**Background**

A rental firm supplies freight hubs with equipment for peak seasons. It wants a driverless low-lift pallet truck that collects pallets from the floor and carries them between docks and sorting lanes. Hirers change often, floors are rough, and the trucks get knocked about. The maker builds industrial trucks. It has its own plate, tube, machining, welding, paint and assembly shops, and outside suppliers of castings, forgings, mouldings, pressings, extrusions, gears, heat treatment, drives and electronics.

**Goals**

- Carry 2,000 kg at a load centre of 600 mm, and lift its pallet at least 80 mm clear of the floor.
- Travel at 1.2 m/s or more on straight runs.
- Work for 4 hours between charges at an average draw of 700 W, and take short charges during breaks.
- Let hub staff move a stranded truck by a hand control on board.
- Let a depot fitter change a damaged bumper or sensor within an hour, with hand tools.

**Constraints**

- Pallets: open types of 800 x 1,200 and 1,000 x 1,200 mm, entered from the short side. The tightest, to EN 13698-1, has openings 100 mm high and 227.5 mm wide on either side of a 145 mm centre block.
- Size: at most 950 mm wide, 2,300 mm long and 2,350 mm high. Turning radius at most 2,100 mm.
- Mass: at most 620 kg with battery.
- Site: indoors, 0 to 50 °C, people on foot in the same aisles, short dock ramps up to 5 %.
- Safety: ISO 3691-4, with personnel detection to performance level d.
- Volume: 200 a year.
- Cost: at most €18,000 to build, sensors and battery included.

---

**What 2,000 kg does to each end**

The load stands 600 mm behind the fork heel, 1,010 mm from the steering axis. With the forks down, the load rollers stand at 1,305 mm, so they carry 2,000 x 1,010 / 1,305 = 1,550 kg, or 7.6 kN a side. The forks' own weight makes that about 8 kN. The drive end takes the rest.

On a 5 % ramp with 2 % rolling resistance, the laden truck of 2,560 kg needs 2,560 x 9.81 x 0.07 = 1,760 N.

**Getting under the pallet**

Each fork is 180 mm wide and 60 mm high, with its top at 85 mm when lowered. That leaves 15 mm under the deck boards. Across both forks I take 550 mm, which leaves 22.5 mm to the centre block and 25 mm to the outer ones.

The fork is a channel bent from 6 mm S355, open below, because the lift linkage has to run inside it. Strips of 40 x 8 mm stiffen its lower edges. Cast steel noses take the knocks and shelter the pallet sensors.

Four 80 mm polyurethane rollers, two in each tilting bogie, spread the load over rough joints.

**Lifting both ends with one cylinder**

The frame could run on a short mast with rollers. But over so small a lift, those rollers would wear the same patch of rail all day. I hang the frame on a parallelogram with 190 mm arms instead. They swing 17.6° either side of level for 115 mm of lift, so the frame shifts only 190 x (1 − cos 17.6°) = 9 mm on the way and comes back.

The lower arms are bell cranks on one cross tube. Their short levers push a rod in each fork, which swings a roller arm down as the frame rises. The arm is 135 mm long and its lever 32 mm, so each rod carries 8 x 135 / 32 = 34 kN. This settles several pieces:

- The rod is 30 x 30 x 4 mm tube. Were it tube for all its 915 mm, it would buckle at π² x 210,000 x 42,600 / 915² = 105 kN; the slimmer stud and eye cost part of that margin.
- Its turnbuckle stud levels the fork. At the 16.4 mm relief it sees 34,000 / 211 = 161 MPa, so it is 42CrMo4.
- Each rod joint turns in two greased bushes, 20 mm in bore and 25 mm long: 34,000 / (2 x 20 x 25) = 34 MPa.

The load with frame and battery is about 2,200 kg, or 21.6 kN. A 50 mm cylinder needs 11 MPa for it, and the 15 MPa relief valve allows 29 kN. The pump's 5.6 l/min lifts at 47 mm/s. An electric screw would save the oil, but it would take every floor shock in its thread. A check valve holds the load.

**One wheel that drives and steers**

Two fixed driven wheels could steer by their difference in speed, but they need a second traction motor, gearbox and controller. One driven wheel with a small steering drive costs less. It needs full lock: at 45° the bumper would sweep about 2.45 m with the forks down, and at 90° it sweeps 1.83 m.

The motor gives 7.5 N·m at 2,800 rpm. Through 24:1 and a 230 mm wheel that is 1.4 m/s and, after losses, about 170 N·m. The ramp needs 1,760 x 0.115 = 202 N·m, which is over the continuous rating but well under the 370 N·m peak. Ramps therefore have to be short, as the brief says. The brake's 21 N·m becomes 504 N·m at the wheel.

If the motor turned with the wheel, its thick leads would flex at every corner. I fix it to the deck and let the gearbox swivel round its nose in a slewing ring. A 200 W gearmotor turns the ring gear through 300:1, for 150 N·m at 60°/s.

Two sprung casters steady this end with 770 N each. Rigid ones could lift the drive wheel off in a dip.

**People in the aisle**

Two safety scanners in the bumper's corners sweep the front and both flanks, about 60 mm over the floor. Bolted steel skids guard them. At 33 mm over the floor and 348 mm ahead of the axle, a skid would touch only at 9 %.

A scanner of this size doesn't fit in a 60 mm fork, and behind the forks it would see only the load. So I limit travel forks first to 0.3 m/s. Two more scanners would also strain the cost.

The length limit leaves room for a foam nose 120 mm deep. It switches within 15 mm and yields 70 mm more. From 0.3 m/s, braking at 1.2 m/s² takes 38 mm and a 0.06 s delay adds 18 mm.

The navigation lidar has to see over heads, so a portal of 50 mm tube carries it, with its window just under 2 m. The posts stand outside the chassis but within the 850 mm bumper.

**Battery and leads**

Four hours at 700 W take 2.8 kWh. A lead battery used to 80 % depth, with 80 % of its capacity left in old age, would have to start at 4.4 kWh. At 30 Wh/kg that is about 146 kg, and the truck would weigh 631 kg. It also suffers from short charges. A lithium iron phosphate pack of 25.6 V and 210 Ah weighs 75 kg and holds 5.4 kWh.

It stands in the box that joins the fork roots, which has to be there anyway. Its leads hang in a loop between frame and chassis, to follow the lift. The portal's leads run inside its posts to sockets on the deck.

A flat battery would strand the truck, since steering and brake release need current. So each hub gets a spare pack of 25.6 V and 30 Ah, about 11 kg and at most 170 mm deep, with the battery's socket and signals at the end of a lead of its own. Staff stand it on the lid of the battery box, move the plug over and drive on by the tiller. On the level, the laden truck at 0.3 m/s takes 2,560 x 9.81 x 0.02 x 0.3 = 150 W at the wheel, and about 1 kW with losses, steering and controls. The pack's 768 Wh then last 46 minutes, or 800 m.

A 5 % ramp takes 1,760 x 0.3 = 530 W at the wheel, or about 50 A with the motor's losses. On this pack the traction controller draws at most 60 A. With 40 A for steering at its peak and 12 A for the rest, that makes 112 A, under the pack's 125 A fuse. The pump would take 115 A by itself, so it stays off: the forks can sink, but not rise. From a flat lid the pack could slide off toward the forks. A 25 mm rim along the lid's back edge stops it, and the wall of the box holds it in front.

**Plate, castings and covers at 200 a year**

Chassis and lift frame are mostly laser-cut S355, welded, then reamed in line, since welding moves the holes. The deck's ring seat is ground after stress relief. The linkage pins are all 20 mm nominal, so two reamers serve their joints: 20 mm for pins and 23 mm for bushes. Only shapes that plate can't give, such as roller arms and fork noses, are investment cast.

The hood is vacuum-formed ABS. An injection mould of that size would never pay back. Between 20 and 50 °C the hood grows about 1.5 mm more than the steel across its width, so it sits on rubber-necked buffers.

**Assembly and repair**

The drive unit goes in from below and the motor from above. The finished lift frame is pinned on next, then pump and controllers follow. Bumper and portal each hang on four dowels and eight M10 screws, with shims to fill the gaps, so a replacement needs no fitting by force. With the forks up, a port in each fork's flank opens on the grease nipple of the pin between rod and roller arm.

**Check against the brief**

- Payload 2,000 kg: the cylinder has margin, 29 kN against 21.6 kN. The rods' buckling load with stud and eye has yet to be worked out against their 34 kN. The roller arm's cradle is estimated at 220 MPa and is the piece to watch; its fatigue life needs a calculation before release, and the arm is to be tested by proof load.
- Lift: met. The top switch stops the forks after 112 of their 115 mm, and the first 15 mm only close the gap to the deck boards, so the pallet clears the floor by 97 mm.
- Speed: met on straight runs drive end first, 1.4 m/s. Forks first it is 0.3 m/s, and it also slows in curves.
- Running time: met by calculation, 5,376 / 700 = 7.7 h from a new pack. Short charges: the pack suits them.
- Hand control: met for shunting at 0.3 m/s while the drives work. With a flat battery it's met by calculation, on the hub's spare pack, for about 800 m on the level. A failed drive or controller still strands the truck, since its brake has no hand release: one must be added, with a way to steer or tow without current. The tiller ends inside the bumper, so nobody should walk ahead with it at speed.
- Bumper or sensor change within an hour: to be tested.
- Pallet openings: met, with 15 mm above and at least 22.5 mm beside each fork.
- Size: met, 850 x 2,050 x 2,095 mm. Turning radius: met, 1.83 m; the long bumper costs some of it.
- Mass: estimated at about 560 kg against 620 kg; the first truck is to be weighed.
- Ramps: torque and ground clearance suffice at 5 %, with 202 of 370 N·m at the peak and, over a crest, 1,305 x 0.05 / 4 = 16 mm of the 25 mm under the lowered forks; grip on a damp ramp is to be tested.
- 0 to 50 °C: to be tested, once the heat of motor and controllers under the hood at 50 °C and the battery's charging near 0 °C are worked out.
- ISO 3691-4 and level d: drive end first, scanners and safety controller are rated for it, and the whole truck is to be tested. Forks first, level d is missed: no rated scanner looks that way, so the truck is held to 0.3 m/s. That speed alone doesn't protect people, so before release the safety controller must be made to allow driverless travel forks first only in pick-up and set-down bays where fixed scanners, rated for level d, report nobody inside. Each hub then needs these scanners and a safe link that only a truck inside that bay can receive, since the navigation lidar isn't rated to tell where it is; both have yet to be designed, proven and costed.
- Cost: not costed; parts and shop hours must be priced against the €18,000 before release. The single drive wheel, two scanners, cut plate and formed hood serve it.

design.py (build123d, millimetres) builds the pieces and their assembly, and ends with product, the parts list, where each made piece names the folder of its shop programs. Part 1 of 5:

FILE: design.py
"""Driverless low-lift pallet truck, 2,000 kg. x to the right, y from the steering axis toward the fork tips, z up."""

import math
from functools import cache

from build123d import *


SIDES = (-1, 1)
CUT = Mode.SUBTRACT
CLEAR = {3: 3.4, 4: 4.5, 5: 5.5, 6: 6.6, 8: 9, 10: 11, 12: 13.5}  # ISO 273 medium
PITCH = {3: 0.5, 4: 0.7, 5: 0.8, 6: 1, 8: 1.25, 10: 1.5, 12: 1.75, 20: 2.5, 22: 1}
SEAM = 0.1  # play of a piece that is welded in between two faces


def sin(angle):
    return math.sin(math.radians(angle))


def cos(angle):
    return math.cos(math.radians(angle))


def tan(angle):
    return math.tan(math.radians(angle))


def polar(r, angle, centre=(0, 0)):
    return centre[0] + r * cos(angle), centre[1] + r * sin(angle)


def ring(r, count, first=0):
    return [polar(r, first + 360 * k / count) for k in range(count)]


def pair(u, v=0):
    return [(-u, v), (u, v)]


def four(u, v):
    return pair(u, -v) + pair(u, v)


def front(x, y, z):
    """A mounting face that looks toward the drive end."""
    return Plane((x, y, z), (1, 0, 0), (0, -1, 0)).location


def back(x, y, z):
    """A mounting face that looks toward the fork tips."""
    return Plane((x, y, z), (-1, 0, 0), (0, 1, 0)).location


def flank(s, x, y=0, z=0):
    """A mounting face that looks to the left (s = -1) or right (s = 1)."""
    return Plane((x, y, z), (0, s, 0), (s, 0, 0)).location


HERE, FLIP = Location(), Rot(180, 0, 0)
ACROSS = flank(1, 0)  # its own x and y are the truck's y and z

# Hood and top cover
HOOD_X, HOOD_FRONT, HOOD_LOW, HOOD_TOP = 360, -190, 214, 776
HOOD_WALL, HOOD_DRAFT, HOOD_CORNER, HOOD_EDGE = 3, 3, 45, 28
RECESS_W, RECESS_H, RECESS_Z, RECESS_DEPTH, RECESS_SLOPE, RECESS_CORNER, RECESS_BLEND = 510, 425, 475, 30, 55, 75, 20
SCOOP_X, SCOOP_Y, SCOOP_Z, SCOOP_W, SCOOP_FLARE, SCOOP_BLEND = 265, -90, 748.2, 44, 25, 8
HOOD_TRIM = 15  # the underside is trimmed off, for drive unit and casters
HOOD_SCREW_Y, HOOD_SCREW_Z, BUFFER_H, HOOD_SLEEVE, HOOD_WASHER = -34, 336, 8, (6.2, 11, 10), (6.6, 22, 2)
HOOD_HOLE = 14  # the rubber necks of the buffers give the ABS room to grow
COVER_T, COVER_Y0, COVER_Y1 = 2, 2, 190
COVER_BUFFERS = pair(85, 130) + pair(170, 130)
COVER_RAISE, COVER_SLIDE, COVER_LIFT = 16, 45, 54  # the cover comes up off the disconnect, back from under the yoke, up, and back over the bay
COVER_SCREWS = [(160, 290), (160, 690)]
BUTTON_HOLE, BUTTON_THREAD = 22.5, 22  # IEC 60947-5-1 panel hole
KNOB_AT, KEY_AT, KEY_DEPTH = Pos(278, 150, HOOD_TOP), Pos(-278, 150, HOOD_TOP), 52

# Bumper
BUMPER_X, BUMPER_FRONT, BUMPER_REAR, BUMPER_LOW, BUMPER_TOP, BUMPER_R = 425, -490, -110, 70, 200, 100
EDGE_T, BAND_T, PLATFORM_Z, KICK_X, KICK_Y, KICK_TOP = 20, 5, 170, 328, -145, 322  # behind the hood the kick plate guards the steering gears
EDGE_DEPTH, BAND_R = 120, 45  # the nose is foam: it switches within 15 and gives 70 more, and from 0.3 m/s the laden truck stops in 56
BAND_X, BAND_FRONT, PLATFORM_TOP = BUMPER_X - EDGE_T, BUMPER_FRONT + EDGE_DEPTH, PLATFORM_Z + BAND_T
BRACKET_T, BRACKET_LOW, BRACKET_NOSE, BUMPER_BOLTS, BUMPER_DOWELS = 10, 80, -235, [(y, z) for y in (-80, 0) for z in (100, 138)], [(-60, 119), (-20, 119)]
FIT_GAP, DOWEL, DOWEL_FIT, DOWEL_SLOT = 1, (8, 20), 0.02, 8.4  # bumper and portal hang on dowels, clear of the chassis, and shims picked from 0.5 to 2 fill the gaps
SCANNER_X, SCANNER_Y, SCANNER_Z, SCANNER_TURN = 328, -293, 124, 45  # each mirror stands in a corner, turned outward, and sweeps the front and its whole flank 60 over the floor
SCANNER_MIRROR, SCANNER_HOLES, SCANNER_PLATE_T, SCANNER_PLATE_LOW = 52, four(35, 28), 8, 60
SKID_Z, SKID_TOP, SKID_W, SKID_L, SKID_BEND, TOE_L, TOE_ANGLE = 33, 88, 90, 85, 18, 35, 15  # skids and bumper clear ramps to 9 %
SKID_HOLES = pair(28, 74 - SCANNER_Z)
SCANNER_FOOT_AT = [Pos(s * SCANNER_X, SCANNER_Y, 0) * Rot(0, 0, s * SCANNER_TURN) * Pos(0, SCANNER_MIRROR, 0) for s in SIDES]
SCANNER_FACE = front(0, 0, SCANNER_Z)
SCANNER_AT = [at * SCANNER_FACE for at in SCANNER_FOOT_AT]

# Chassis
SIDE_IN, SIDE_T, SIDE_NOSE, SIDE_STEP = 348, 10, -107, 200
SIDE_OUT = SIDE_IN + SIDE_T
DECK_Z, DECK_T, DECK_FRONT, DECK_BORE = 326, 20, -148, 86
DECK_TOP, RING_SEAT = DECK_Z + DECK_T, DECK_Z + 0.5
WALL_Y, WALL_T, WALL_LOW, WINDOW_X, WINDOW_Z = 182, 8, 270, 150, 400  # the heads of the upper links' rear pins swing into the window
BRIDGE_Z, BRIDGE_T, BRIDGE_FRONT, BRIDGE_NOTCH = 730, 8, -112, (56, 120)  # the notch stays 25 from the rising cylinder head, for fingers
BRIDGE_TOP = BRIDGE_Z + BRIDGE_T
LUG_T, LUG_GAP, SHORT_LUG, RAM_LUG, EYE_T, REAMER_PORT = 12, 22, 48, 22, 20, 32
LUG_X = [-(LUG_GAP + LUG_T) / 2, (LUG_GAP + LUG_T) / 2]
GRIP = LUG_GAP + 2 * LUG_T
LINK_POST_FOOT, LINK_POST_KNEE = (18, 68), 440

# Portal and console
POST_D, POST_WALL, POST_BEND, POST_SLANT = 50, 3, 150, 40
POST_Y0, POST_Y1, POST_LOW, POST_KNEE, POST_TOP = 55, 245, 320, 900, 1846
FOOT_T, FOOT_W, FOOT_TOP, FOOT_BOLTS, FOOT_CABLE_Z = 10, 106, 650, four(38, 130), 390
FOOT_Z = (POST_LOW + FOOT_TOP) / 2
FOOT_DOWELS, FOOT_DROP = [(38, -90), (38, 90)], 12
LEAD_SLOT = 17  # half the width of the open slots in side plate and shim, along which the portal's leads slide in
SIDE_DOWELS = BUMPER_DOWELS + [(POST_Y0 + u, FOOT_Z + v) for u, v in FOOT_DOWELS]
CONSOLE_X = SIDE_OUT + FIT_GAP + FOOT_T
POST_X = CONSOLE_X + POST_D / 2
CONSOLE_FRONT, CONSOLE_REAR, CONSOLE_LOW, CONSOLE_TOP, CONSOLE_T, CONSOLE_LIP, END_T = 120, 270, 1474, 1840, 2, 30, 4
CONSOLE_Y, CONSOLE_Z, SHELL_X = (CONSOLE_FRONT + CONSOLE_REAR) / 2, (CONSOLE_LOW + CONSOLE_TOP) / 2, CONSOLE_X - END_T
CABLE_PORT, SMALL_PORT, CONSOLE_CABLE_Z = 24, 14, 1640
CROSSBAR = (60, 40, 5)
BACK_AT = back(0, CONSOLE_REAR, CONSOLE_Z)
BACK_SCREWS = [(u, v) for u in (-330, 0, 330) for v in (-165, 165)]
STOP_BUTTON = (155, 1520)  # one in each end of the console, ahead of the post and inside its width
DISPLAY_AT, SCREEN, DISPLAY_BODY, DISPLAY_HOLES = front(0, CONSOLE_FRONT, 1628), (338, 178), (336, 176), four(178, 98)
LIGHT_BAR_AT, LIGHT_BAR_HOLES = [front(s * 343, CONSOLE_FRONT, CONSOLE_Z) for s in SIDES], [(0, -120), (0, 120)]
SPEAKER_AT, SPEAKER_HOLES = back(-255, CONSOLE_FRONT + CONSOLE_T, 1568), four(42, 42)
GRILLE = [(0, 0), *(p for k in (1, 2, 3) for p in ring(12 * k, 6 * k))]
RESET_AT = front(280, CONSOLE_FRONT, 1604)
COMPUTER_AT, COMPUTER_HOLES = Pos(0, 208, CONSOLE_LOW + CONSOLE_T), four(85, 35)
ROUTER_AT, ROUTER_HOLES = Pos(-195, 212, CONSOLE_LOW + CONSOLE_T), pair(40)
CONVERTER_AT, CONVERTER_HOLES = Pos(215, 208, CONSOLE_LOW + CONSOLE_T), four(60, 30)
ANTENNA_AT, ANTENNA_HOLES = Pos(-250, CONSOLE_Y, CONSOLE_TOP), pair(38)
SPOT_AT, SPOT_HOLES = Pos(265, CONSOLE_Y, CONSOLE_TOP), pair(66)
MAST_AT, MAST_HOLES, MAST_BASE_T, MAST_T, MAST_X = Pos(0, CONSOLE_Y, CONSOLE_TOP), four(46, 17), 6, 4, 20
LIDAR_Y, LIDAR_Z, LIDAR_HOLES = -62, 1920, four(36, 22)
CAMERA_Y, CAMERA_Z, CAMERA_HOLES = 404, 2022, pair(33)
BEACON_Z, BEACON_HOLES = 2034, pair(38)
LIDAR_AT, CAMERA_AT, BEACON_AT = front(0, LIDAR_Y, LIDAR_Z), back(0, CAMERA_Y, CAMERA_Z), Pos(0, CONSOLE_Y, BEACON_Z)

# Tiller
TILLER_Y, TILLER_Z, TILLER_LEAN = 55, 862, 20
TILLER_TILT, TILLER_SWING = 60, 55  # the grips stay 55 clear of posts and hood; full swing steers the wheel to full lock
ARM_SECTION, ARM_FROM, ARM_TO, ARM_SCREW, HEAD_CRANK, HEAD_W = (80, 40, 2.5), 50, 275, 252, 30, 305
TILLER_AT = Pos(0, TILLER_Y, 0)
ARM_AT = Pos(0, TILLER_Y, TILLER_Z) * Rot(TILLER_LEAN, 0, 0)
HEAD_AT = ARM_AT * Pos(0, 0, ARM_TO) * Rot(HEAD_CRANK, 0, 0)
YOKE_Z, YOKE_X, YOKE_Y, YOKE_T, YOKE_BASE_T, CHEEK_T = 793, 52, 50, 5, 10, 5
YOKE_TOP = YOKE_Z + YOKE_BASE_T
CHEEK_R, CAM_RISE, CAM_TILT = 44, 5, (18, 45)  # the cams hold both tiller switches on from about 10 to 52 degrees of tilt
STOP_R, STOP_ANGLE, STOP_D, STOP_SLEEVE = 31, -40, 10, (15, 14)
DAMPER_LUG, DAMPER_LUG_T, DAMPER_GRIP = 12, 10, 10
DAMPER_ENDS = [TILLER_AT * Pos(0, -42, YOKE_TOP + DAMPER_LUG), ARM_AT * Pos(0, -ARM_SECTION[1] / 2 - DAMPER_LUG, 190) * Rot(90, 0, 0)]
DAMPER_LINE = DAMPER_ENDS[1].position - DAMPER_ENDS[0].position
DAMPER_AT = Plane(DAMPER_ENDS[0].position, (1, 0, 0), DAMPER_LINE).location
HOUSING_D, HOUSING_TOP, SPIGOT_D, SPIGOT_LOW, HOUSING_HOLES, GROOVE_R = 100, 791, 70, 722, ring(43, 4, 45), 40
FELT, FELT_SEAT, NECK_D = (48, 62, 5), HOUSING_TOP - 2, 24  # the felt ring is squeezed a fifth, and holds the swivel with about 1.5 N m
SENSOR_HOLES, SENSOR_LOW, SPINDLE_BORE = pair(29.5), 696, 12
COIL_R, COIL_WIRE, COIL_TURNS, COIL_PITCH, COIL_START, COIL_END, COIL_LEGS, COIL_PRELOAD = 22, 6, 9, 6.3, -55, 28.9, (67.2, 70), 60  # 9.7 to 19.3 N m

# Drive and steering unit
WHEEL_D, WHEEL_W, WHEEL_RIM, WHEEL_FACE, WHEEL_WEB, WHEEL_PILOT, WHEEL_BOLTS = 230, 75, 170, 22, 15, 45, ring(38, 5, 90)  # the rim takes a DIN 7845 press-on tyre
WHEEL_AT, TYRE_BAND_D = flank(1, 0, 0, WHEEL_D / 2), 182
LAYSHAFT_X, HELICAL_RATIO, BEVEL_RATIO = 70, 4, 6
MODULE, GEAR_TEETH, PINION_TEETH, BACKLASH, GEAR_Z, GEAR_T, GEAR_BORE = 3, 90, 18, 0.2, 275, 20, 150
RING_Z, RING_D, INNER_BOLTS, OUTER_BOLTS = GEAR_Z + GEAR_T, 270, ring(86, 6, 30), ring(123, 6)
INNER_TOP, INNER_BOLT_SEAT, GEARBOX_THREAD = RING_Z + 30, RING_Z + 22, GEAR_Z - 15
RING_DOWELS, SEAT_X, SEAT_REAR = ring(123, 2, 90), RING_D / 2 + 2, 150  # the outer ring lies on a band that is ground after welding; one dowel places it, and one in a slot clocks it
PILOT_FIT, PILOT_TOP = 0.04, RING_Z + 10  # the gearbox's spigot centres master gear and inner ring
# The motor stands still on the deck, so that no lead moves with the steering. The gearbox swivels round its nose, in a lip seal, and centres it before its screws are tightened.
MOTOR_FLANGE, MOTOR_FLANGE_W, MOTOR_BOLTS, MOTOR_NOSE_D, MOTOR_NOSE_LOW, MOTOR_NOSE_FIT = DECK_TOP + 12, 150, ring(82.5, 4, 45), 80, 290, 0.1
GLAND_X, GLAND_Y, GLAND_Z, BRAKE_SOCKET, ENCODER_SOCKET = 44, -80, (411, 395, 379), (0, -48), (-14, 0)
MOTOR_TOP, BRAKE_TOP, BRAKE_HOLES, ENCODER_HOLES = 540, 585, ring(56, 3, 90), pair(36)
ENCODER_HUB_AT, SENSOR_HUB_AT, RADIAL = Pos(0, 0, BRAKE_TOP + 14), Pos(0, 0, SENSOR_LOW + 10), front(0, 0, 0)
STEER_RANGE, STEER_ANGLES, STEER_HOLES, STEER_PILOT = 90, (-30, -150), four(29, 29), 50
CENTRES = MODULE * (GEAR_TEETH + PINION_TEETH) / 2
STEER_AT = [Pos(*polar(CENTRES, a), 0) * Rot(0, 0, a + 180) for a in STEER_ANGLES]
PINION_Z, PINION_T, PINION_BORE, KEY_W, KEY_TOP = GEAR_Z + 1, GEAR_T, 20, 6, 12.8  # DIN 6885 key 6 x 6
STOP_POSTS, STOP_POST_LOW = [polar(152, -11), polar(152, 191)], 246

# Casters
CASTER_X, CASTER_Y, CASTER_D, CASTER_W, CASTER_H, CASTER_TRAIL, CASTER_HOLES = 240, -40, 125, 50, 160, 30, four(52.5, 40)
CARRIER_T, CASTER_RISE, CASTER_POST_D, GUIDE_D, GUIDE_LOW, GUIDE_TOP = 10, 12, 30, 50, 215, 356
SPRING_D, SPRING_WIRE, SPRING_COILS, SPRING_FREE = 84, 11, 5, 166  # 77 N/mm, 770 N as fitted
BUMP_RING = (CASTER_POST_D - 1, 40, 6)
POST_SHOULDER = GUIDE_LOW - CASTER_RISE - BUMP_RING[2]
SPRING_Z = CASTER_H + CARRIER_T
CASTER_AT = [Pos(s * CASTER_X, CASTER_Y, 0) for s in SIDES]
WASHER_D, WASHER_T, GUIDE_BUSH = 46, 5, (34, 25)

# Lift frame and forks
# Lowered, the forks stand 15 under the deck of an EN 13698-1 pallet, whose opening is 100 high.
LIFT, PAYLOAD, LOAD_CENTRE = 115, 2000, 600
FORK_X, FORK_W, FORK_H, FORK_T, FORK_BEND, FORK_TOP, FORK_L, FORK_START, NOSE_L = 185, 180, 60, 6, 8, 85, 1150, 330, 100
FORK_LOW, FORK_IN, STRIP, PAD_T, PAD_FROM = FORK_TOP - FORK_H, FORK_W / 2 - FORK_T, (40, 8), 10, -30
BAY_X, BAY_FRONT, HEEL_Y, BAY_T, BAY_WALL_T, BAY_LOW, BAY_TOP, FLOOR_Z = 340, 215, 410, 5, 15, 145, 690, 180
BAY_WALL_TOP = HOOD_TOP - 4  # the wall shuts the back of the chassis at every height, 25 clear of it for fingers
GUSSET_T = 10
GUSSET_X = [FORK_X + s * (FORK_W + GUSSET_T) / 2 for s in SIDES]
TONGUE_W, TONGUE_LOW, TONGUE_R = 44, 104, 10  # two tongues of the wall run down over the noses of the inner gussets, and lift the forks by them
FORK_END = HEEL_Y + FORK_L - NOSE_L
PIVOT_PIN_L, PIVOT_LOCK, PIVOT_LOCK_SEAT, PIVOT_NOTCH = FORK_W - 1, 45, 20, (7, 2.5)  # the pin ends inside both flanks; a set screw in each pad enters a notch on its unloaded side
PIVOT_LOCK_AT, PAD_X = Rot(180 - PIVOT_LOCK, 0, 0), FORK_IN - PAD_T / 2
NOSE_SENSOR_HOLES, NOSE_SENSOR_Y, NOSE_SENSOR_Z, NOSE_SEAT_T = pair(28), 52, 66, 4
NOSE_LOW, NOSE_TIP, NOSE_PLUG, NOSE_WALL, NOSE_DRAFT, NOSE_RAKE = 35, 74, 12, 6, 1, 4
LID_T, LID_RIM, LID_SCREWS, HATCH_Z = 2, 25, [(260, 672), (370, 672)], 600  # the rim keeps a spare pack from sliding off the lid
BATTERY_AT, BATTERY, BATTERY_HOLES = front(0, HEEL_Y - BAY_T, FLOOR_Z + BAY_T + 240), (640, 480, 170), pair(250, 190)
PLUG_AT, PLUG, PLUG_BODY, NOTCH_W, NOTCH_Z = BATTERY_AT * back(57, BATTERY[1] / 2, 105) * Rot(0, 0, 180), (72, 32), (76, 60, 70), 60, 680
CHARGE_PLUG = (26, 56)

# Lift linkage; points are (y, z) with the forks down
PIN_D, PIN_FIT, BUSH_D, SHIM_T = 20, 0.04, 23, 2  # pins f7 in H8; ISO 3547 bushes; the shim under each circlip is picked from 0.2 to 3.5 for the width as made
ROD_PIN_D, ROD_BUSH_W, EYE_R = PIN_D + 0.02, 25, 17  # each rod pushes 34 kN, through a pin n6 that is pressed into crank or eye and turns in two greased bushes at 34 MPa
ROD_GRIP = LUG_GAP + 2 * ROD_BUSH_W
CRANK_L, CRANK_LEVER, CRANK_PHASE = 190, 47, -24
ARM_L, ARM_LEVER, ARM_PHASE = 135, 32, -8
ROLLER_D, ROLLER_W, ROLLER_CORE, ROLLER_PITCH, BOGIE_X, BOGIE_T = 80, 70, 64, 106, 37, 10  # the bogie's pin passes between the treads, 3 clear of each
ROLLER_OPENING = ROLLER_PITCH / 2 + 25  # half the opening in a fork's top, into which a roller rises on a 10 mm step
CRANK_ANGLE = math.degrees(math.asin(LIFT / 2 / CRANK_L))
CRANK_ARM = polar(CRANK_L, 180 - CRANK_ANGLE)
SHAFT, PIVOT = (270, 83), (1170, 35)
ARM_RISE = math.degrees(math.asin((ROLLER_D / 2 - PIVOT[1]) / ARM_L))
ROCKER_PIN = (SHAFT[0] + CRANK_ARM[0], SHAFT[1] + CRANK_ARM[1])
LONG_LUG = DECK_Z - ROCKER_PIN[1]
ROD_HEEL, ROD_TIP = polar(CRANK_LEVER, CRANK_PHASE - 90, SHAFT), polar(ARM_LEVER, 90 - ARM_PHASE, PIVOT)
ROD_L, ROD_ANGLE = math.dist(ROD_HEEL, ROD_TIP), math.degrees(math.atan2(ROD_TIP[1] - ROD_HEEL[1], ROD_TIP[0] - ROD_HEEL[0]))
BOGIE = polar(ARM_L, ARM_RISE, PIVOT)
ARM_SWING = ARM_RISE + math.degrees(math.asin(LIFT / ARM_L - sin(ARM_RISE)))
GREASE_PORT, GREASE_PORT_D = polar(ARM_LEVER, 90 - ARM_PHASE - ARM_SWING), 12  # from the pivot; with the forks up, the nipple of the rod's pin stands behind it
LINK_X, LINK_REAR = 116, (BAY_FRONT - SHORT_LUG, BRIDGE_Z - LONG_LUG - CRANK_ARM[1])
LINK_FRONT = (LINK_REAR[0] + CRANK_ARM[0], BRIDGE_Z - LONG_LUG)
RAM_FOOT, RAM_HEAD = (145, DECK_TOP + RAM_LUG), (BAY_FRONT - SHORT_LUG, 602)  # at full lift the lugs of the head stay over 25 from the top cover, for fingers (ISO 13854)
RAM_L, RAM_LEAN = math.dist(RAM_FOOT, RAM_HEAD), math.degrees(math.atan2(RAM_HEAD[0] - RAM_FOOT[0], RAM_HEAD[1] - RAM_FOOT[1]))
STROKE = math.dist(RAM_FOOT, (RAM_HEAD[0], RAM_HEAD[1] + LIFT)) - RAM_L
RAM_AT = Pos(0, *RAM_FOOT) * Rot(-RAM_LEAN, 0, 0)
RAM_PORT_X, RAM_PORT_Z, PISTON_TOP = -44, 46, 54
SHAFT_D, TUBE_D, TUBE_X, HEEL_T, SHAFT_BUSH = 35, 50, 228, 20, (39, 40)
CRANK_BORE, CRANK_BEVEL = TUBE_D + 2 * SEAM, 5  # both seams of a crank lie in bevels and are dressed flush, since the clevis passes close under the tube
HEEL_X, SHAFT_SEAT = TUBE_X + 1, SHAFT_D + 0.03  # the shaft is sold ground to h6
SHAFT_X = HEEL_X + HEEL_T + 0.5
ROD_SECTION, CLEVIS_H, CLEVIS_NOSE, CLEVIS_THROAT, CLEVIS_END, ROD_FROM, EYE_NECK = (30, 30, 4), 32, 18, 64, 100, 202, 200
# Each rod is set in place by a turnbuckle stud, M20 right-hand in the clevis and left-hand in the sleeve: 8 either way, and one flat moves the fork's tip by 3.5.
STUD_MIDDLE, STUD_L, STUD_HEX, STUD_RELIEF, ROD_NUT_H = 128, 116, (24, 16), (16.4, 6), 10
SLEEVE_FROM, SLEEVE_THREAD, SLEEVE_RELIEF, SLEEVE_SPIGOT = 2 * STUD_MIDDLE - CLEVIS_END, CLEVIS_END - CLEVIS_THROAT, (20.5, 6), 20
ARM_X, ARM_BAR, HUB_X, HUB_R = 72, 17, FORK_IN - PAD_T - 1, 17.5
HUB_BACK, CRADLE_R, CHIN_R, SLOT_FILLET = (22, 0, 16), 14, 3, 2  # between the ears the hub runs on under the pivot pin, as a cradle
ROD_AT = [Pos(s * FORK_X, *ROD_HEEL) * Rot(ROD_ANGLE, 0, 0) for s in SIDES]
ROLLER_AT = [flank(1, s * FORK_X, BOGIE[0] + k * ROLLER_PITCH / 2, BOGIE[1]) for s in SIDES for k in SIDES]

# Hydraulics and electrics
PUMP_AT, PUMP_HOLES, PUMP_PORT = front(-246, WALL_Y, 525), four(72, 46), (74, 108)
PUMP_HATCH = (-305, -200, 80, 174, 12)  # over the pump's terminals, and under the key switch
HEAT_AT, HEAT_PLATE = front(248, WALL_Y, 512), (184, 304, 8)
TRACTION_AT, TRACTION_HOLES = HEAT_AT * Pos(0, -52, HEAT_PLATE[2]), four(64, 80)
STEERING_AT, STEERING_HOLES = HEAT_AT * Pos(0, 93, HEAT_PLATE[2]), four(64, 40)
PANEL_T, PANEL_X, PANEL_Y, PANEL_LOW, PANEL_TOP, PANEL_SCREWS = 5, 165, 4, 425, 700, [(30, 450), (30, 680)]
SAFETY_AT, SAFETY_HOLES = front(-255, PANEL_Y, 490), four(55, 38)
BOARD, BOARD_HOLES, STANDOFF_H = (130, 100, 1.6), [(u, v) for u in (-59, 0, 59) for v in (-44, 44)], 14
BOARD_PLUGS = dict(zip(("supply", "lift switch", "load switch", "tiller angle", "valve", "pump contactor", "beacon", "spotlight"), [(u, v) for v in (-38, 38) for u in (-41, -17, 17, 41)]))
BOARD_PLUGS |= {"stop loop": (-54, 22), "down switch": (45, -10)}
BOARD_AT = front(-255, PANEL_Y + PANEL_T - STANDOFF_H, 645)
CONTACTOR_AT, CONTACTOR_HOLES = [front(x, PANEL_Y, 645) for x in (280, 212)], [(0, -43), (0, 43)]  # main and pump
FUSE_AT, FUSE_HOLES = front(263, PANEL_Y, 535), [(0, -43), (0, 43)]
DISCONNECT_AT, DISCONNECT_BODY, DISCONNECT_HOLES, STEM_TOP = KNOB_AT * Pos(0, 0, BRIDGE_TOP - HOOD_TOP), (64, 52), pair(44), HOOD_TOP + 3 - BRIDGE_TOP
SOCKET_D, SOCKET_DEPTH = 12, 8  # keyed M12 sockets, IEC 61076-2-101
PORTAL_SOCKET_AT, PORTAL_SOCKET_HOLES = [Pos(s * 302, -78, DECK_TOP) for s in SIDES], pair(39)  # ahead of the panels, where a hand reaches the plugs with the hood off
DUCT_AT, DUCT, DUCT_HOLES = Pos(0, -90, BRIDGE_Z) * FLIP, (320, 40, 2), pair(168)
STAY_X, STAY_Y, STAY_T, STAY_CLAMPS, CLAMP, CLAMP_HOLES = 57, 92, 6, (460, 560), (70, 20, 18), pair(29)
WALL_CLAMP_AT = [front(s * STAY_X, BAY_FRONT, z) for s, z in zip(SIDES, (440, 545))]
CLAMP_AT = [*WALL_CLAMP_AT, *[back(s * STAY_X, STAY_Y + STAY_T, z) for s, z in zip(SIDES, STAY_CLAMPS)]]
IMU_AT, IMU_HOLES = Pos(270, 60, DECK_TOP), pair(26)
SWITCH_H, SWITCH_HOLES = 8, [(-18, -6.5), (-18, 6.5)]  # flat sensors 32 x 20 x 8, from the middle of the sensing face
LIFT_SWITCH_AT = back(-185, WALL_Y + WALL_T, 712)
FLAG_AT = front(LIFT_SWITCH_AT.position.X, BAY_FRONT, LIFT_SWITCH_AT.position.Z - LIFT - 5)  # a bolt head meets the lift switch 3 short of full height
DOWN_SWITCH_AT = LIFT_SWITCH_AT * Pos(0, -LIFT - 10)  # and the down switch within 3 of the bottom
FLAG_OUT = 7.6  # set for a gap of 3 to the switch, and locked by its nut
LOAD_SWITCH_AT = front(0, HEEL_Y - BAY_T, 75)
TILLER_SWITCH_AT = [TILLER_AT * Rot(0, 0, 90 - 90 * s) * Pos(38.5, 0, YOKE_TOP) for s in SIDES]
DECK_CABLE_HOLES, EDGE_LEAD_AT = pair(284, -112), back(-200, BAND_FRONT, 135)


# Sketches and features

def outline(*corners):
    """A face through corners (u, v); a corner (u, v, r) is rounded."""
    points, turns = [Vector(*c[:2]) for c in corners], []
    for k, (p, corner) in enumerate(zip(points, corners)):
        a, b = (points[k - 1] - p).normalized(), (points[(k + 1) % len(points)] - p).normalized()
        r, half = (*corner, 0)[2], a.get_angle(b) / 2
        turns.append((p + a * (r / tan(half)), p + (a + b).normalized() * (r / sin(half) - r), p + b * (r / tan(half))) if r else (p,))
    return closed(turns)


def belt(*circles):
    """The face that a belt round circles (u, v, r) shuts in, anticlockwise; r = 0 is a sharp corner."""
    normals = [math.degrees(math.atan2(b[1] - a[1], b[0] - a[0]) - math.acos((a[2] - b[2]) / math.dist(a[:2], b[:2]))) for a, b in zip(circles, circles[1:] + circles[:1])]
    arcs = [(c, normals[k - 1], (normals[k] - normals[k - 1]) % 360) for k, c in enumerate(circles)]
    return closed([tuple(Vector(*polar(c[2], start + f * span, c)) for f in ((0, 0.5, 1) if c[2] else (0,))) for c, start, span in arcs])


def closed(turns):
    edges = []
    for turn, after in zip(turns, turns[1:] + turns[:1]):
        edges += [Edge.make_three_point_arc(*turn)] if len(turn) == 3 else []
        edges += [Edge.make_line(turn[-1], after[0])] if (turn[-1] - after[0]).length > 1e-6 else []
    face = Face(Wire(edges))
    return face if face.normal_at().Z > 0 else -face


def folded(t, r, *path):
    """The section of a sheet t thick, bent with inner radius r; path is its outside, and turns left at each bend."""
    points = [Vector(*p) for p in path]
    left = [Vector(-(b - a).Y, (b - a).X).normalized() for a, b in zip(points, points[1:])]
    inner = [p + (m + n) * (t / (1 + m.dot(n))) for p, m, n in zip(points, left[:1] + left, left + left[-1:])]
    bent = [0 < k < len(points) - 1 for k in range(len(points))]
    return outline(*[(p.X, p.Y, (r + t) * b) for p, b in zip(points, bent)], *[(p.X, p.Y, r * b) for p, b in zip(inner, bent)][::-1])


def oblong(u0, u1, v0, v1, r=0):
    return outline((u0, v0, r), (u1, v0, r), (u1, v1, r), (u0, v1, r))


def centred(w, h, r=0):
    return oblong(-w / 2, w / 2, -h / 2, h / 2, r)


def symmetric(*half):
    """An outline from its right half."""
    return outline(*half, *[(-c[0], *c[1:]) for c in half[::-1] if c[0]])


def arc_slot(r, w, start, end):
    tips = [(Vector(*polar(r + s * w / 2, a)), Vector(*polar(w / 2, a + s * 90, polar(r, a))), Vector(*polar(r - s * w / 2, a))) for s, a in ((1, end), (-1, start))]
    sides = [tuple(Vector(*polar(r + s * w / 2, a)) for a in (start, (start + end) / 2, end)[::s]) for s in (1, -1)]
    return closed([sides[0], tips[0], sides[1], tips[1]])


def pad(face, start, end, at=HERE, mode=Mode.ADD):
    """Extrudes a sketch from height start to end over the plane at."""
    extrude(at * Pos(0, 0, start) * face, end - start, dir=Plane(at).z_dir, mode=mode)


def boss(d, start, end, at=HERE, points=((0, 0),), mode=Mode.ADD):
    with Locations(*[at * Pos(*p, (start + end) / 2) for p in points]):
        Cylinder(d / 2, abs(end - start), mode=mode)


def drill(d, at=HERE, points=((0, 0),), start=-25, end=25):
    boss(d, start, end, at, points, CUT)


def tap(d, at, points, depth):
    """Blind threads that go down from the face at, over their core holes."""
    drill(d, at, points, -depth, 0)
    drill(round(d - PITCH[d], 1), at, points, -depth - 3 * PITCH[d], 0)


def socket(at=HERE, points=((0, 0),)):
    """Sockets that go down from the face at."""
    drill(SOCKET_D, at, points, -SOCKET_DEPTH, 0)


def dowel_slot(dowel, way):
    """A slot that ends round a dowel, and runs out of its plate that way."""
    return belt((*dowel, DOWEL_SLOT / 2), (*polar(150, way, dowel), DOWEL_SLOT / 2))


def spin(*profile, at=HERE, mode=Mode.ADD):
    """Revolves a profile of (r, z) about the z axis of at."""
    revolve(at * (Plane.XZ * outline(*profile)), Axis(at.position, Plane(at).z_dir), mode=mode)


def sleeve(bore, d, start, end, edge=0.5):
    """The profile of a ring with four chamfers."""
    a, b = bore / 2, d / 2
    return (a + edge, start), (b - edge, start), (b, start + edge), (b, end - edge), (b - edge, end), (a + edge, end), (a, end - edge), (a, start + edge)


def box_tube(w, h, wall, start, end, at=HERE):
    pad(centred(w, h, 1.5 * wall), start, end, at)
    pad(centred(w - 2 * wall, h - 2 * wall, 0.5 * wall), start, end, at, CUT)


def on(at, points, height=0):
    """Places for screws whose heads lie height above the face at."""
    return [at * Pos(*p, height) for p in points]


def under(at, points, depth=0):
    """Places for screws that come from behind the face at."""
    return [at * Pos(*p, -depth) * FLIP for p in points]


def both_flanks(x, points):
    return [flank(s, s * x, *p) for s in SIDES for p in points]


HOOD_SCREW_AT = [Pos(s * SCOOP_X, SCOOP_Y, SCOOP_Z) * Rot(HOOD_DRAFT, 0, 0) for s in SIDES] + [
    flank(s, s * (HOOD_X + HOOD_SCREW_Y * tan(HOOD_DRAFT)), HOOD_SCREW_Y, HOOD_SCREW_Z) * Rot(0, -s * HOOD_DRAFT, 0) for s in SIDES]


# Hood and top cover

@cache
def hood_body(inset, rim=0):
    """The hood as a solid, inset from its outer skin; it runs on to y = rim."""
    grow = rim * tan(HOOD_DRAFT) - inset / cos(HOOD_DRAFT)
    face_y, mouth = HOOD_FRONT + inset, inset * (1 / cos(RECESS_SLOPE) - tan(RECESS_SLOPE))
    with BuildPart() as scoop:
        half = SCOOP_W / 2 + inset * (1 / cos(SCOOP_FLARE) - tan(SCOOP_FLARE))
        plan = symmetric((half + 8, -130), (half, half, half - 4))
        extrude(Pos(0, 0, -inset) * plan, 40, taper=-SCOOP_FLARE)
        floor = scoop.faces().sort_by(Axis.Z)[0]
        fillet(floor.edges().sort_by(Axis.Y)[1:], SCOOP_BLEND + inset)
    with BuildPart() as body:
        with BuildSketch(front(0, rim, (HOOD_LOW - HOOD_TRIM + HOOD_TOP) / 2)):
            RectangleRounded(2 * (HOOD_X + grow), HOOD_TOP - HOOD_LOW + HOOD_TRIM + 2 * grow, HOOD_CORNER + grow)
        extrude(amount=rim - face_y, taper=HOOD_DRAFT)
        fillet(body.faces().sort_by(Axis.Y)[0].edges(), HOOD_EDGE - inset)
        with BuildSketch(back(0, face_y, RECESS_Z)):
            RectangleRounded(RECESS_W + 2 * mouth, RECESS_H + 2 * mouth, RECESS_CORNER + mouth)
        extrude(amount=RECESS_DEPTH, taper=RECESS_SLOPE, mode=CUT)
        fillet(body.faces().filter_by(Plane.XZ).sort_by(Axis.Y)[1].edges(), RECESS_BLEND + inset)
        fillet(body.faces().filter_by(Plane.XZ).sort_by(Axis.Y)[0].inner_wires()[0].edges(), RECESS_BLEND - inset)
        with Locations(*HOOD_SCREW_AT[:2]):
            add(scoop.part, mode=CUT)
        fillet([e for e in body.edges(Select.NEW) if e.center().Y < SCOOP_Y + 2 * SCOOP_W], SCOOP_BLEND - inset)
    return body.part


@cache
def make_hood():
    with BuildPart() as hood:
        add(hood_body(0))
        add(hood_body(HOOD_WALL, 5), mode=CUT)
        split(bisect_by=Plane.XY.offset(HOOD_LOW))
        for at in HOOD_SCREW_AT:
            drill(HOOD_HOLE, at, start=-5, end=1)
    return hood.part


@cache
def make_top_cover():
    with BuildPart() as cover:
        section = folded(COVER_T, HOOD_CORNER - COVER_T, (HOOD_X, HOOD_LOW), (HOOD_X, HOOD_TOP), (-HOOD_X, HOOD_TOP), (-HOOD_X, HOOD_LOW))
        pad(section, -COVER_Y1, -COVER_Y0, front(0, 0, 0))
        pad(belt((0, TILLER_Y, YOKE_X + 2), (0, -TILLER_Y, YOKE_X + 2)), BRIDGE_TOP, HOOD_TOP, mode=CUT)
        pad(oblong(-20, POST_Y0 + FOOT_W / 2 + 3, POST_LOW - COVER_LIFT - 3, FOOT_TOP + 3, 10), -HOOD_X, HOOD_X, ACROSS, CUT)
        drill(CLEAR[6], ACROSS, COVER_SCREWS, -HOOD_X, HOOD_X)
        for at in (KNOB_AT, KEY_AT):
            drill(BUTTON_HOLE, at)
    return cover.part


# Bumper

def bumper_plan(x, y, r):
    return symmetric((x, y, r), (x, BUMPER_REAR))


@cache
def make_bumper_band():
    with BuildPart() as band:
        pad(folded(BAND_T, BAND_R, (-BAND_X, BUMPER_REAR), (-BAND_X, BAND_FRONT), (BAND_X, BAND_FRONT), (BAND_X, BUMPER_REAR)), BUMPER_LOW, PLATFORM_TOP)
        drill(SMALL_PORT, EDGE_LEAD_AT)
    return band.part


@cache
def make_safety_edge():
    """A foam nose that lies flush with the platform, inside a raised rim."""
    rim = EDGE_T + BAND_T
    with BuildPart() as edge:
        pad(bumper_plan(BUMPER_X, BUMPER_FRONT, BUMPER_R), BUMPER_LOW, BUMPER_TOP)
        fillet(edge.edges().filter_by(Plane.XY).filter_by(lambda e: e.center().Y < BUMPER_REAR - 1), 14)
        pad(bumper_plan(BUMPER_X - rim, BUMPER_FRONT + rim, BUMPER_R - rim), PLATFORM_TOP, BUMPER_TOP, mode=CUT)
        pad(bumper_plan(BAND_X, BAND_FRONT, BAND_R + BAND_T), BUMPER_LOW, PLATFORM_TOP, mode=CUT)
    return edge.part


@cache
def make_platform():
    inset = BAND_T + SEAM
    x, root = BAND_X - inset, KICK_Y - 2 * BAND_T
    with BuildPart() as platform:
        relief = (KICK_X + 6, BUMPER_REAR), (KICK_X + 6, root - 6, 2.5), (KICK_X, root - 6, 2.5), (KICK_X, root)
        pad(symmetric((x, BAND_FRONT + inset, BAND_R - SEAM), (x, BUMPER_REAR), *relief), PLATFORM_Z, PLATFORM_TOP)
        pad(folded(BAND_T, BAND_T, (root - 10, PLATFORM_Z), (KICK_Y, PLATFORM_Z), (KICK_Y, KICK_TOP)), -KICK_X, KICK_X, ACROSS)
    return platform.part


@cache
def make_bumper_bracket():
    nose, tail = BRACKET_NOSE, BUMPER_BOLTS[-1][0] + 22
    with BuildPart() as bracket:
        pad(outline((nose, PLATFORM_Z), (nose, 130), (nose + 50, BRACKET_LOW), (tail, BRACKET_LOW, 10), (tail, PLATFORM_Z, 10)), -BRACKET_T / 2, BRACKET_T / 2, ACROSS)
        drill(CLEAR[10], ACROSS, BUMPER_BOLTS)
        pad(dowel_slot(BUMPER_DOWELS[0], 0), -BRACKET_T, BRACKET_T, ACROSS, CUT)
    return bracket.part


@cache
def make_bracket_shim():
    with BuildPart() as shim:
        pad(oblong(BUMPER_BOLTS[0][0] - 20, BUMPER_BOLTS[-1][0] + 20, BRACKET_LOW, PLATFORM_Z, 8), -FIT_GAP / 2, FIT_GAP / 2, ACROSS)
        drill(CLEAR[12], ACROSS, BUMPER_BOLTS)
        for dowel in BUMPER_DOWELS:
            pad(dowel_slot(dowel, -90), -FIT_GAP, FIT_GAP, ACROSS, CUT)
    return shim.part


@cache
def make_scanner_plate():
    """Hangs from the platform in the scanner's blind sector, which points at the truck's own wheels."""
    with BuildPart() as plate:
        pad(oblong(-SKID_W / 2, SKID_W / 2, SCANNER_PLATE_LOW, PLATFORM_Z), -SCANNER_PLATE_T, 0, front(0, 0, 0))
        drill(CLEAR[5], SCANNER_FACE, SCANNER_HOLES)
        drill(8, SCANNER_FACE, SKID_HOLES)
        drill(CABLE_PORT, SCANNER_FACE)
    return plate.part


@cache
def make_scanner_skid():
    """Runs under the scanner's window, with a raised toe; with it off, the scanner drops out of its corner."""
    heel, toe = 2 * SCANNER_PLATE_T, (-SKID_L, SKID_Z)
    with BuildPart() as skid:
        pad(folded(SCANNER_PLATE_T, SKID_BEND, polar(TOE_L, 180 - TOE_ANGLE, toe), toe, (heel, SKID_Z), (heel, SKID_TOP)), -SKID_W / 2, SKID_W / 2, ACROSS)
        fillet(skid.faces().sort_by(Axis.Y)[0].edges().sort_by(SortBy.LENGTH)[:2], 15)
        drill(CLEAR[8], SCANNER_FACE, SKID_HOLES)
    return skid.part


# Portal and console

POST_RISE = (POST_Y1 - POST_Y0) / tan(POST_SLANT)
POST_PATH = (POST_Y0, POST_LOW), (POST_Y0, POST_KNEE), (POST_Y1, POST_KNEE + POST_RISE), (POST_Y1, POST_TOP)


@cache
def make_post(s):
    with BuildPart() as post:
        with BuildLine(Plane.YZ):
            FilletPolyline(*POST_PATH, radius=POST_BEND)
        with BuildSketch(Pos(0, *POST_PATH[0])):
            Circle(POST_D / 2)
            Circle(POST_D / 2 - POST_WALL, mode=CUT)
        sweep()
        drill(CABLE_PORT, ACROSS, [(POST_Y0, FOOT_CABLE_Z), (POST_Y1, CONSOLE_CABLE_Z)], -s * POST_D, 0)
    return post.part


@cache
def make_post_foot():
    with BuildPart() as foot:
        pad(centred(FOOT_W, FOOT_TOP - POST_LOW, 8), -FOOT_T / 2, FOOT_T / 2)
        drill(CLEAR[10], points=FOOT_BOLTS)
        drill(CABLE_PORT, points=[(0, FOOT_CABLE_Z - FOOT_Z)])
        for u, v in FOOT_DOWELS:  # the portal slides on and drops
            pad(dowel_slot((u, v - FOOT_DROP), 0), -FOOT_T, FOOT_T, mode=CUT)
            pad(belt((u, v - FOOT_DROP, DOWEL_SLOT / 2), (u, v, DOWEL_SLOT / 2)), -FOOT_T, FOOT_T, mode=CUT)
    return foot.part


@cache
def make_foot_shim():
    with BuildPart() as shim:
        pad(centred(FOOT_W, FOOT_TOP - POST_LOW, 8), -FIT_GAP / 2, FIT_GAP / 2)
        drill(CLEAR[12], points=FOOT_BOLTS)
        pad(belt((0, FOOT_CABLE_Z - FOOT_Z, LEAD_SLOT), (FOOT_W, FOOT_CABLE_Z - FOOT_Z, LEAD_SLOT)), -FIT_GAP, FIT_GAP, mode=CUT)  # passes the leads and the lower dowel
        pad(dowel_slot(FOOT_DOWELS[1], 0), -FIT_GAP, FIT_GAP, mode=CUT)
    return shim.part


@cache
def make_post_cap():
    with BuildPart() as cap:
        spin((0, 1), (19, 1), (19, -12), (POST_D / 2 - POST_WALL - 1, -12), (POST_D / 2 - POST_WALL + 0.4, -10), (POST_D / 2 - POST_WALL + 0.4, 0), (POST_D / 2, 0), (POST_D / 2, 4, 3), (0, 4))
    return cap.part


CROSSBAR_TAPS = (MAST_AT, MAST_HOLES, 5), (ANTENNA_AT, ANTENNA_HOLES, 5), (SPOT_AT, SPOT_HOLES, 5)
CROSSBAR_PORTS = (MAST_AT, CABLE_PORT), (ANTENNA_AT, SMALL_PORT), (SPOT_AT, SMALL_PORT)


@cache
def make_crossbar():
    with BuildPart() as bar:
        box_tube(*CROSSBAR, -SHELL_X, SHELL_X, flank(1, 0, CONSOLE_Y, CONSOLE_TOP - CONSOLE_T - CROSSBAR[1] / 2))
        for at, points, d in CROSSBAR_TAPS:
            drill(d, at, points)
        for at, d in CROSSBAR_PORTS:
            drill(d, at, start=-50)
    return bar.part


@cache
def make_console_shell():
    y0, y1, z0, z1 = CONSOLE_FRONT, CONSOLE_REAR, CONSOLE_LOW, CONSOLE_TOP
    with BuildPart() as shell:
        pad(folded(CONSOLE_T, CONSOLE_T, (y1, z1 - CONSOLE_LIP), (y1, z1), (y0, z1), (y0, z0), (y1, z0), (y1, z0 + CONSOLE_LIP)), -SHELL_X, SHELL_X, ACROSS)
        pad(centred(DISPLAY_BODY[0] + 2, DISPLAY_BODY[1] + 2, 4), -5, 5, DISPLAY_AT, CUT)
        for at, points in ((DISPLAY_AT, DISPLAY_HOLES), (SPEAKER_AT, SPEAKER_HOLES), (COMPUTER_AT, COMPUTER_HOLES), (ROUTER_AT, ROUTER_HOLES), (CONVERTER_AT, CONVERTER_HOLES)):
            drill(CLEAR[4], at, points)
        for at in LIGHT_BAR_AT:
            drill(CLEAR[4], at, LIGHT_BAR_HOLES)
            drill(10, at, [(0, 60)])
        drill(6, SPEAKER_AT, GRILLE)
        drill(BUTTON_HOLE, RESET_AT)
        for at, points, d in CROSSBAR_TAPS:
            drill(CLEAR[d], at, points)
        for at, d in CROSSBAR_PORTS:
            drill(d, at)
        drill(6.4, BACK_AT, BACK_SCREWS, -5, 5)  # M5 self-clinching nuts
    return shell.part


@cache
def make_console_end():
    with BuildPart() as end:
        pad(oblong(CONSOLE_FRONT, CONSOLE_REAR, CONSOLE_LOW, CONSOLE_TOP, 2 * CONSOLE_T), -END_T / 2, END_T / 2, ACROSS)
        drill(CABLE_PORT, ACROSS, [(POST_Y1, CONSOLE_CABLE_Z)])
        drill(BUTTON_HOLE, ACROSS, [STOP_BUTTON])
    return end.part


@cache
def make_console_back():
    with BuildPart() as plate:
        pad(centred(2 * SHELL_X, CONSOLE_TOP - CONSOLE_LOW - 8, 6), 0, CONSOLE_T)
        drill(CLEAR[5], points=BACK_SCREWS)
        with BuildSketch():
            with Locations((0, -105), (0, 105)), GridLocations(20, 0, 13, 1):
                SlotOverall(50, 5, rotation=90)
        extrude(amount=CONSOLE_T, mode=CUT)
    return plate.part


@cache
def make_mast_base():
    with BuildPart() as base:
        pad(centred(124, 96, 14), 0, MAST_BASE_T)
        drill(CLEAR[5], points=MAST_HOLES)
        drill(CABLE_PORT)
    return base.part


@cache
def make_mast_cheek():
    foot, top, nose, tail = CONSOLE_TOP + MAST_BASE_T, BEACON_Z - MAST_T, LIDAR_Y + MAST_T, CAMERA_Y - MAST_T
    y = CONSOLE_Y
    with BuildPart() as cheek:
        pad(outline((y - 42, foot), (y + 42, foot), (y + 52, 1895, 40), (tail, CAMERA_Z - 20), (tail, CAMERA_Z + 20), (y + 30, 1950, 12), (y + 24, top), (y - 24, top),
                    (y - 32, 1928, 20), (nose, LIDAR_Z + 30), (nose, LIDAR_Z - 30), (y - 52, 1862, 12)), -MAST_T / 2, MAST_T / 2, ACROSS)
    return cheek.part


def mast_seat(face, d, points):
    with BuildPart() as seat:
        pad(face, -MAST_T, 0)
        drill(CLEAR[d], points=points)
        drill(16)
    return seat.part


@cache
def make_lidar_seat():
    return mast_seat(centred(92, 74, 8), 5, LIDAR_HOLES)


@cache
def make_camera_seat():
    return mast_seat(centred(84, 54, 8), 5, CAMERA_HOLES)


@cache
def make_beacon_seat():
    return mast_seat(centred(96, 70, 30), 5, BEACON_HOLES)


@cache
def make_lidar():
    upright = Pos(0, 0, 68) * Rot(-90, 0, 0)
    with BuildPart() as lidar:
        spin((0, -62), (42, -62, 20), (68, -25, 40), (68, 38, 4), (58, 50), (0, 50), at=upright)
        pad(centred(92, 72, 8), 0, 50)
        drill(5, points=LIDAR_HOLES, start=0, end=10)
        socket(FLIP)
    return lidar.part


@cache
def make_lidar_window():
    with BuildPart() as window:
        spin((0, 50), (46, 50), (52, 84), (54, 84), (54, 92, 5), (0, 92), at=Pos(0, 0, 68) * Rot(-90, 0, 0))
    return window.part


@cache
def make_camera():
    with BuildPart() as camera:
        pad(centred(92, 66, 12), 0, 46)
        fillet(camera.faces().sort_by(Axis.Z)[-1].edges(), 5)
        boss(26, 30, 56, Rot(15, 0, 0), pair(24, 8))
        drill(5, points=CAMERA_HOLES, start=0, end=10)
        socket(FLIP)
    return camera.part


@cache
def make_beacon():
    with BuildPart() as beacon:
        spin((0, 0), (53, 0), (53, 14), (50, 16), (47, 61, 20), (0, 61))
        drill(5, points=BEACON_HOLES, start=0, end=10)
        socket(FLIP)
    return beacon.part


@cache
def make_antenna():
    with BuildPart() as antenna:
        pad(belt((-38, 0, 9), (0, 0, 30), (38, 0, 9), (0, 0, 30)), 0, 5)
        spin((0, 0), (29, 0), (29, 30), (26, 147, 16), (0, 147))
        drill(CLEAR[5], points=ANTENNA_HOLES)
    return antenna.part

@cache
def make_spotlight():
    lamp = front(0, 0, 94) * Rot(20, 0, 0)
    with BuildPart() as spot:
        pad(centred(152, 40, 8), 0, 5)
        pad(belt((-18, 2, 0), (18, 2, 0), (0, 94, 12)), -56, 56, ACROSS)
        pad(centred(104, 60), 5, 120, mode=CUT)
        spin((0, -38), (30, -38, 10), (53, -10, 20), (53, 30, 3), (46, 30), (44, 25), (0, 25), at=lamp)
        boss(20, -55, 55, ACROSS, [(0, 94)])
        drill(CLEAR[5], points=SPOT_HOLES)
    return spot.part


@cache
def make_display():
    with BuildPart() as display:
        pad(centred(376, 216, 10), 0, 10)
        chamfer(display.faces().sort_by(Axis.Z)[-1].edges(), 3)
        pad(centred(*DISPLAY_BODY, 4), -34, 0)
        pad(centred(SCREEN[0] + 3, SCREEN[1] + 3), 7, 10, mode=CUT)
        drill(4, points=DISPLAY_HOLES, start=0, end=7.5)
    return display.part


@cache
def make_screen():
    with BuildPart() as screen:
        pad(centred(*SCREEN), 7, 9.5)
    return screen.part


@cache
def make_light_bar():
    with BuildPart() as bar:
        pad(centred(22, 350, 8), 0, 11)
        fillet(bar.faces().sort_by(Axis.Z)[-1].edges(), 4)
        drill(4, points=LIGHT_BAR_HOLES, start=0, end=8)
    return bar.part


def panel_device(*head, depth=28):
    """A 22 mm panel device: its head over the threaded barrel."""
    with BuildPart() as device:
        spin((0, -depth), (10, -depth), (10, -14), (BUTTON_THREAD / 2, -14), (BUTTON_THREAD / 2, 0), (15, 0), *head)
    return device.part


@cache
def make_stop_button():
    return panel_device((15, 12), (10, 14), (10, 26), (20, 28), (20, 40, 8), (0, 42))


@cache
def make_reset_button():
    return panel_device((15, 7, 2), (12, 8), (11, 11, 1), (0, 11))


@cache
def make_key_switch():
    with BuildPart() as switch:
        add(panel_device((15, 7, 2), (10, 8), (10, 11), (0, 11), depth=KEY_DEPTH))
        pad(oblong(-11, 11, 8, 26, 5), -2, 2, front(0, 0, 0))
    return switch.part


# Tiller

@cache
def make_yoke_base():
    with BuildPart() as base:
        pad(centred(2 * (YOKE_X - YOKE_T), 2 * YOKE_Y), YOKE_Z, YOKE_TOP)
        drill(NECK_D + 0.4, Pos(0, 0, YOKE_Z))
        drill(6, Pos(0, 0, YOKE_Z), [(0, GROOVE_R)])
        for at in TILLER_SWITCH_AT:
            drill(3, TILLER_AT.inverse() * at, SWITCH_HOLES)
    return base.part


@cache
def make_yoke_side():
    shoulder = TILLER_Z - 27
    with BuildPart() as side:
        pad(belt((-YOKE_Y, YOKE_Z, 0), (YOKE_Y, YOKE_Z, 0), (YOKE_Y, shoulder, 0), (0, TILLER_Z, 36), (-YOKE_Y, shoulder, 0)), -YOKE_T / 2, YOKE_T / 2, ACROSS)
        drill(PIN_D, ACROSS, [(0, TILLER_Z)])
        drill(STOP_D, ACROSS, [polar(STOP_R, STOP_ANGLE, (0, TILLER_Z))])
    return side.part


@cache
def make_tiller_cheek():
    start = STOP_ANGLE - TILLER_LEAN
    with BuildPart() as cheek:
        pad(belt((0, 0, CHEEK_R), (0, 100, 15)), -CHEEK_T / 2, CHEEK_T / 2, ACROSS)
        pad(arc_slot(CHEEK_R - 3, 2 * (CAM_RISE + 3), *[-90 - TILLER_LEAN - tilt for tilt in CAM_TILT[::-1]]), -CHEEK_T / 2, CHEEK_T / 2, ACROSS)
        pad(arc_slot(STOP_R, STOP_SLEEVE[0] + 0.3, start - TILLER_TILT + 0.25, start - 0.25), -CHEEK_T, CHEEK_T, ACROSS, CUT)
        drill(BUSH_D, ACROSS)
    return cheek.part


@cache
def make_tiller_arm():
    with BuildPart() as arm:
        box_tube(*ARM_SECTION, ARM_FROM, ARM_TO)
        drill(CLEAR[6], ACROSS, [(0, ARM_SCREW)], -50, 50)
    return arm.part


@cache
def make_tiller_head():
    w, h, wall = ARM_SECTION
    neck, flat = Rot(-HEAD_CRANK, 0, 0), front(0, 0, 0)
    with BuildPart() as loop:
        pad(symmetric((112, -2, 70), (HEAD_W / 2 + 7, 108, 110), (HEAD_W / 2 - 12, 220, 70), (0, 226)), -15, 15, flat)
        for s in SIDES:
            pad(outline((s * 44, 56, 18), (s * 130, 84, 44), (s * 114, 191, 40), (s * 44, 196, 18)), -15, 15, flat, CUT)
        fillet(loop.edges().filter_by(Plane.XZ), 11)
    with BuildPart() as head:
        for z, wide, y0, y1 in ((4, 82, -22, 22), (60, 104, -30, 34), (140, 100, -36, 44), (236, 84, -30, 46)):
            with BuildSketch(Pos(0, (y0 + y1) / 2, z)):
                RectangleRounded(wide, y1 - y0, 16)
        loft()
        add(loop.part)
        pad(centred(w + 4, h + 6, 8), 0, 26, neck)
        pad(centred(300, 200), -60, 0, neck, CUT)
        pad(centred(w - 2 * wall - 0.2, h - 2 * wall - 0.6, 3), -42, 0, neck)
        for s in SIDES:
            drill(6, neck * flank(s, s * (w / 2 - wall), 0, ARM_SCREW - ARM_TO), start=-12, end=0)
        boss(18, 30, 46, back(0, 0, 0), pair(20, 120) + [(0, 88)])
    return head.part


@cache
def make_belly_switch():
    with BuildPart() as button:
        pad(outline((-28, 236), (48, 236), (52, 272, 22), (-24, 268, 24)), -42, 42, ACROSS)
        fillet([e for e in button.edges().filter_by(Plane.YZ) if e.center().Z > 237], 12)
    return button.part


@cache
def make_throttle():
    with BuildPart() as paddle:
        pad(belt((14, 0, 13), (44, -22, 7), (40, 22, 7)), -9, 9, ACROSS)
        pad(oblong(-10, 15, -40, 40), -10, 10, ACROSS, CUT)
    return paddle.part
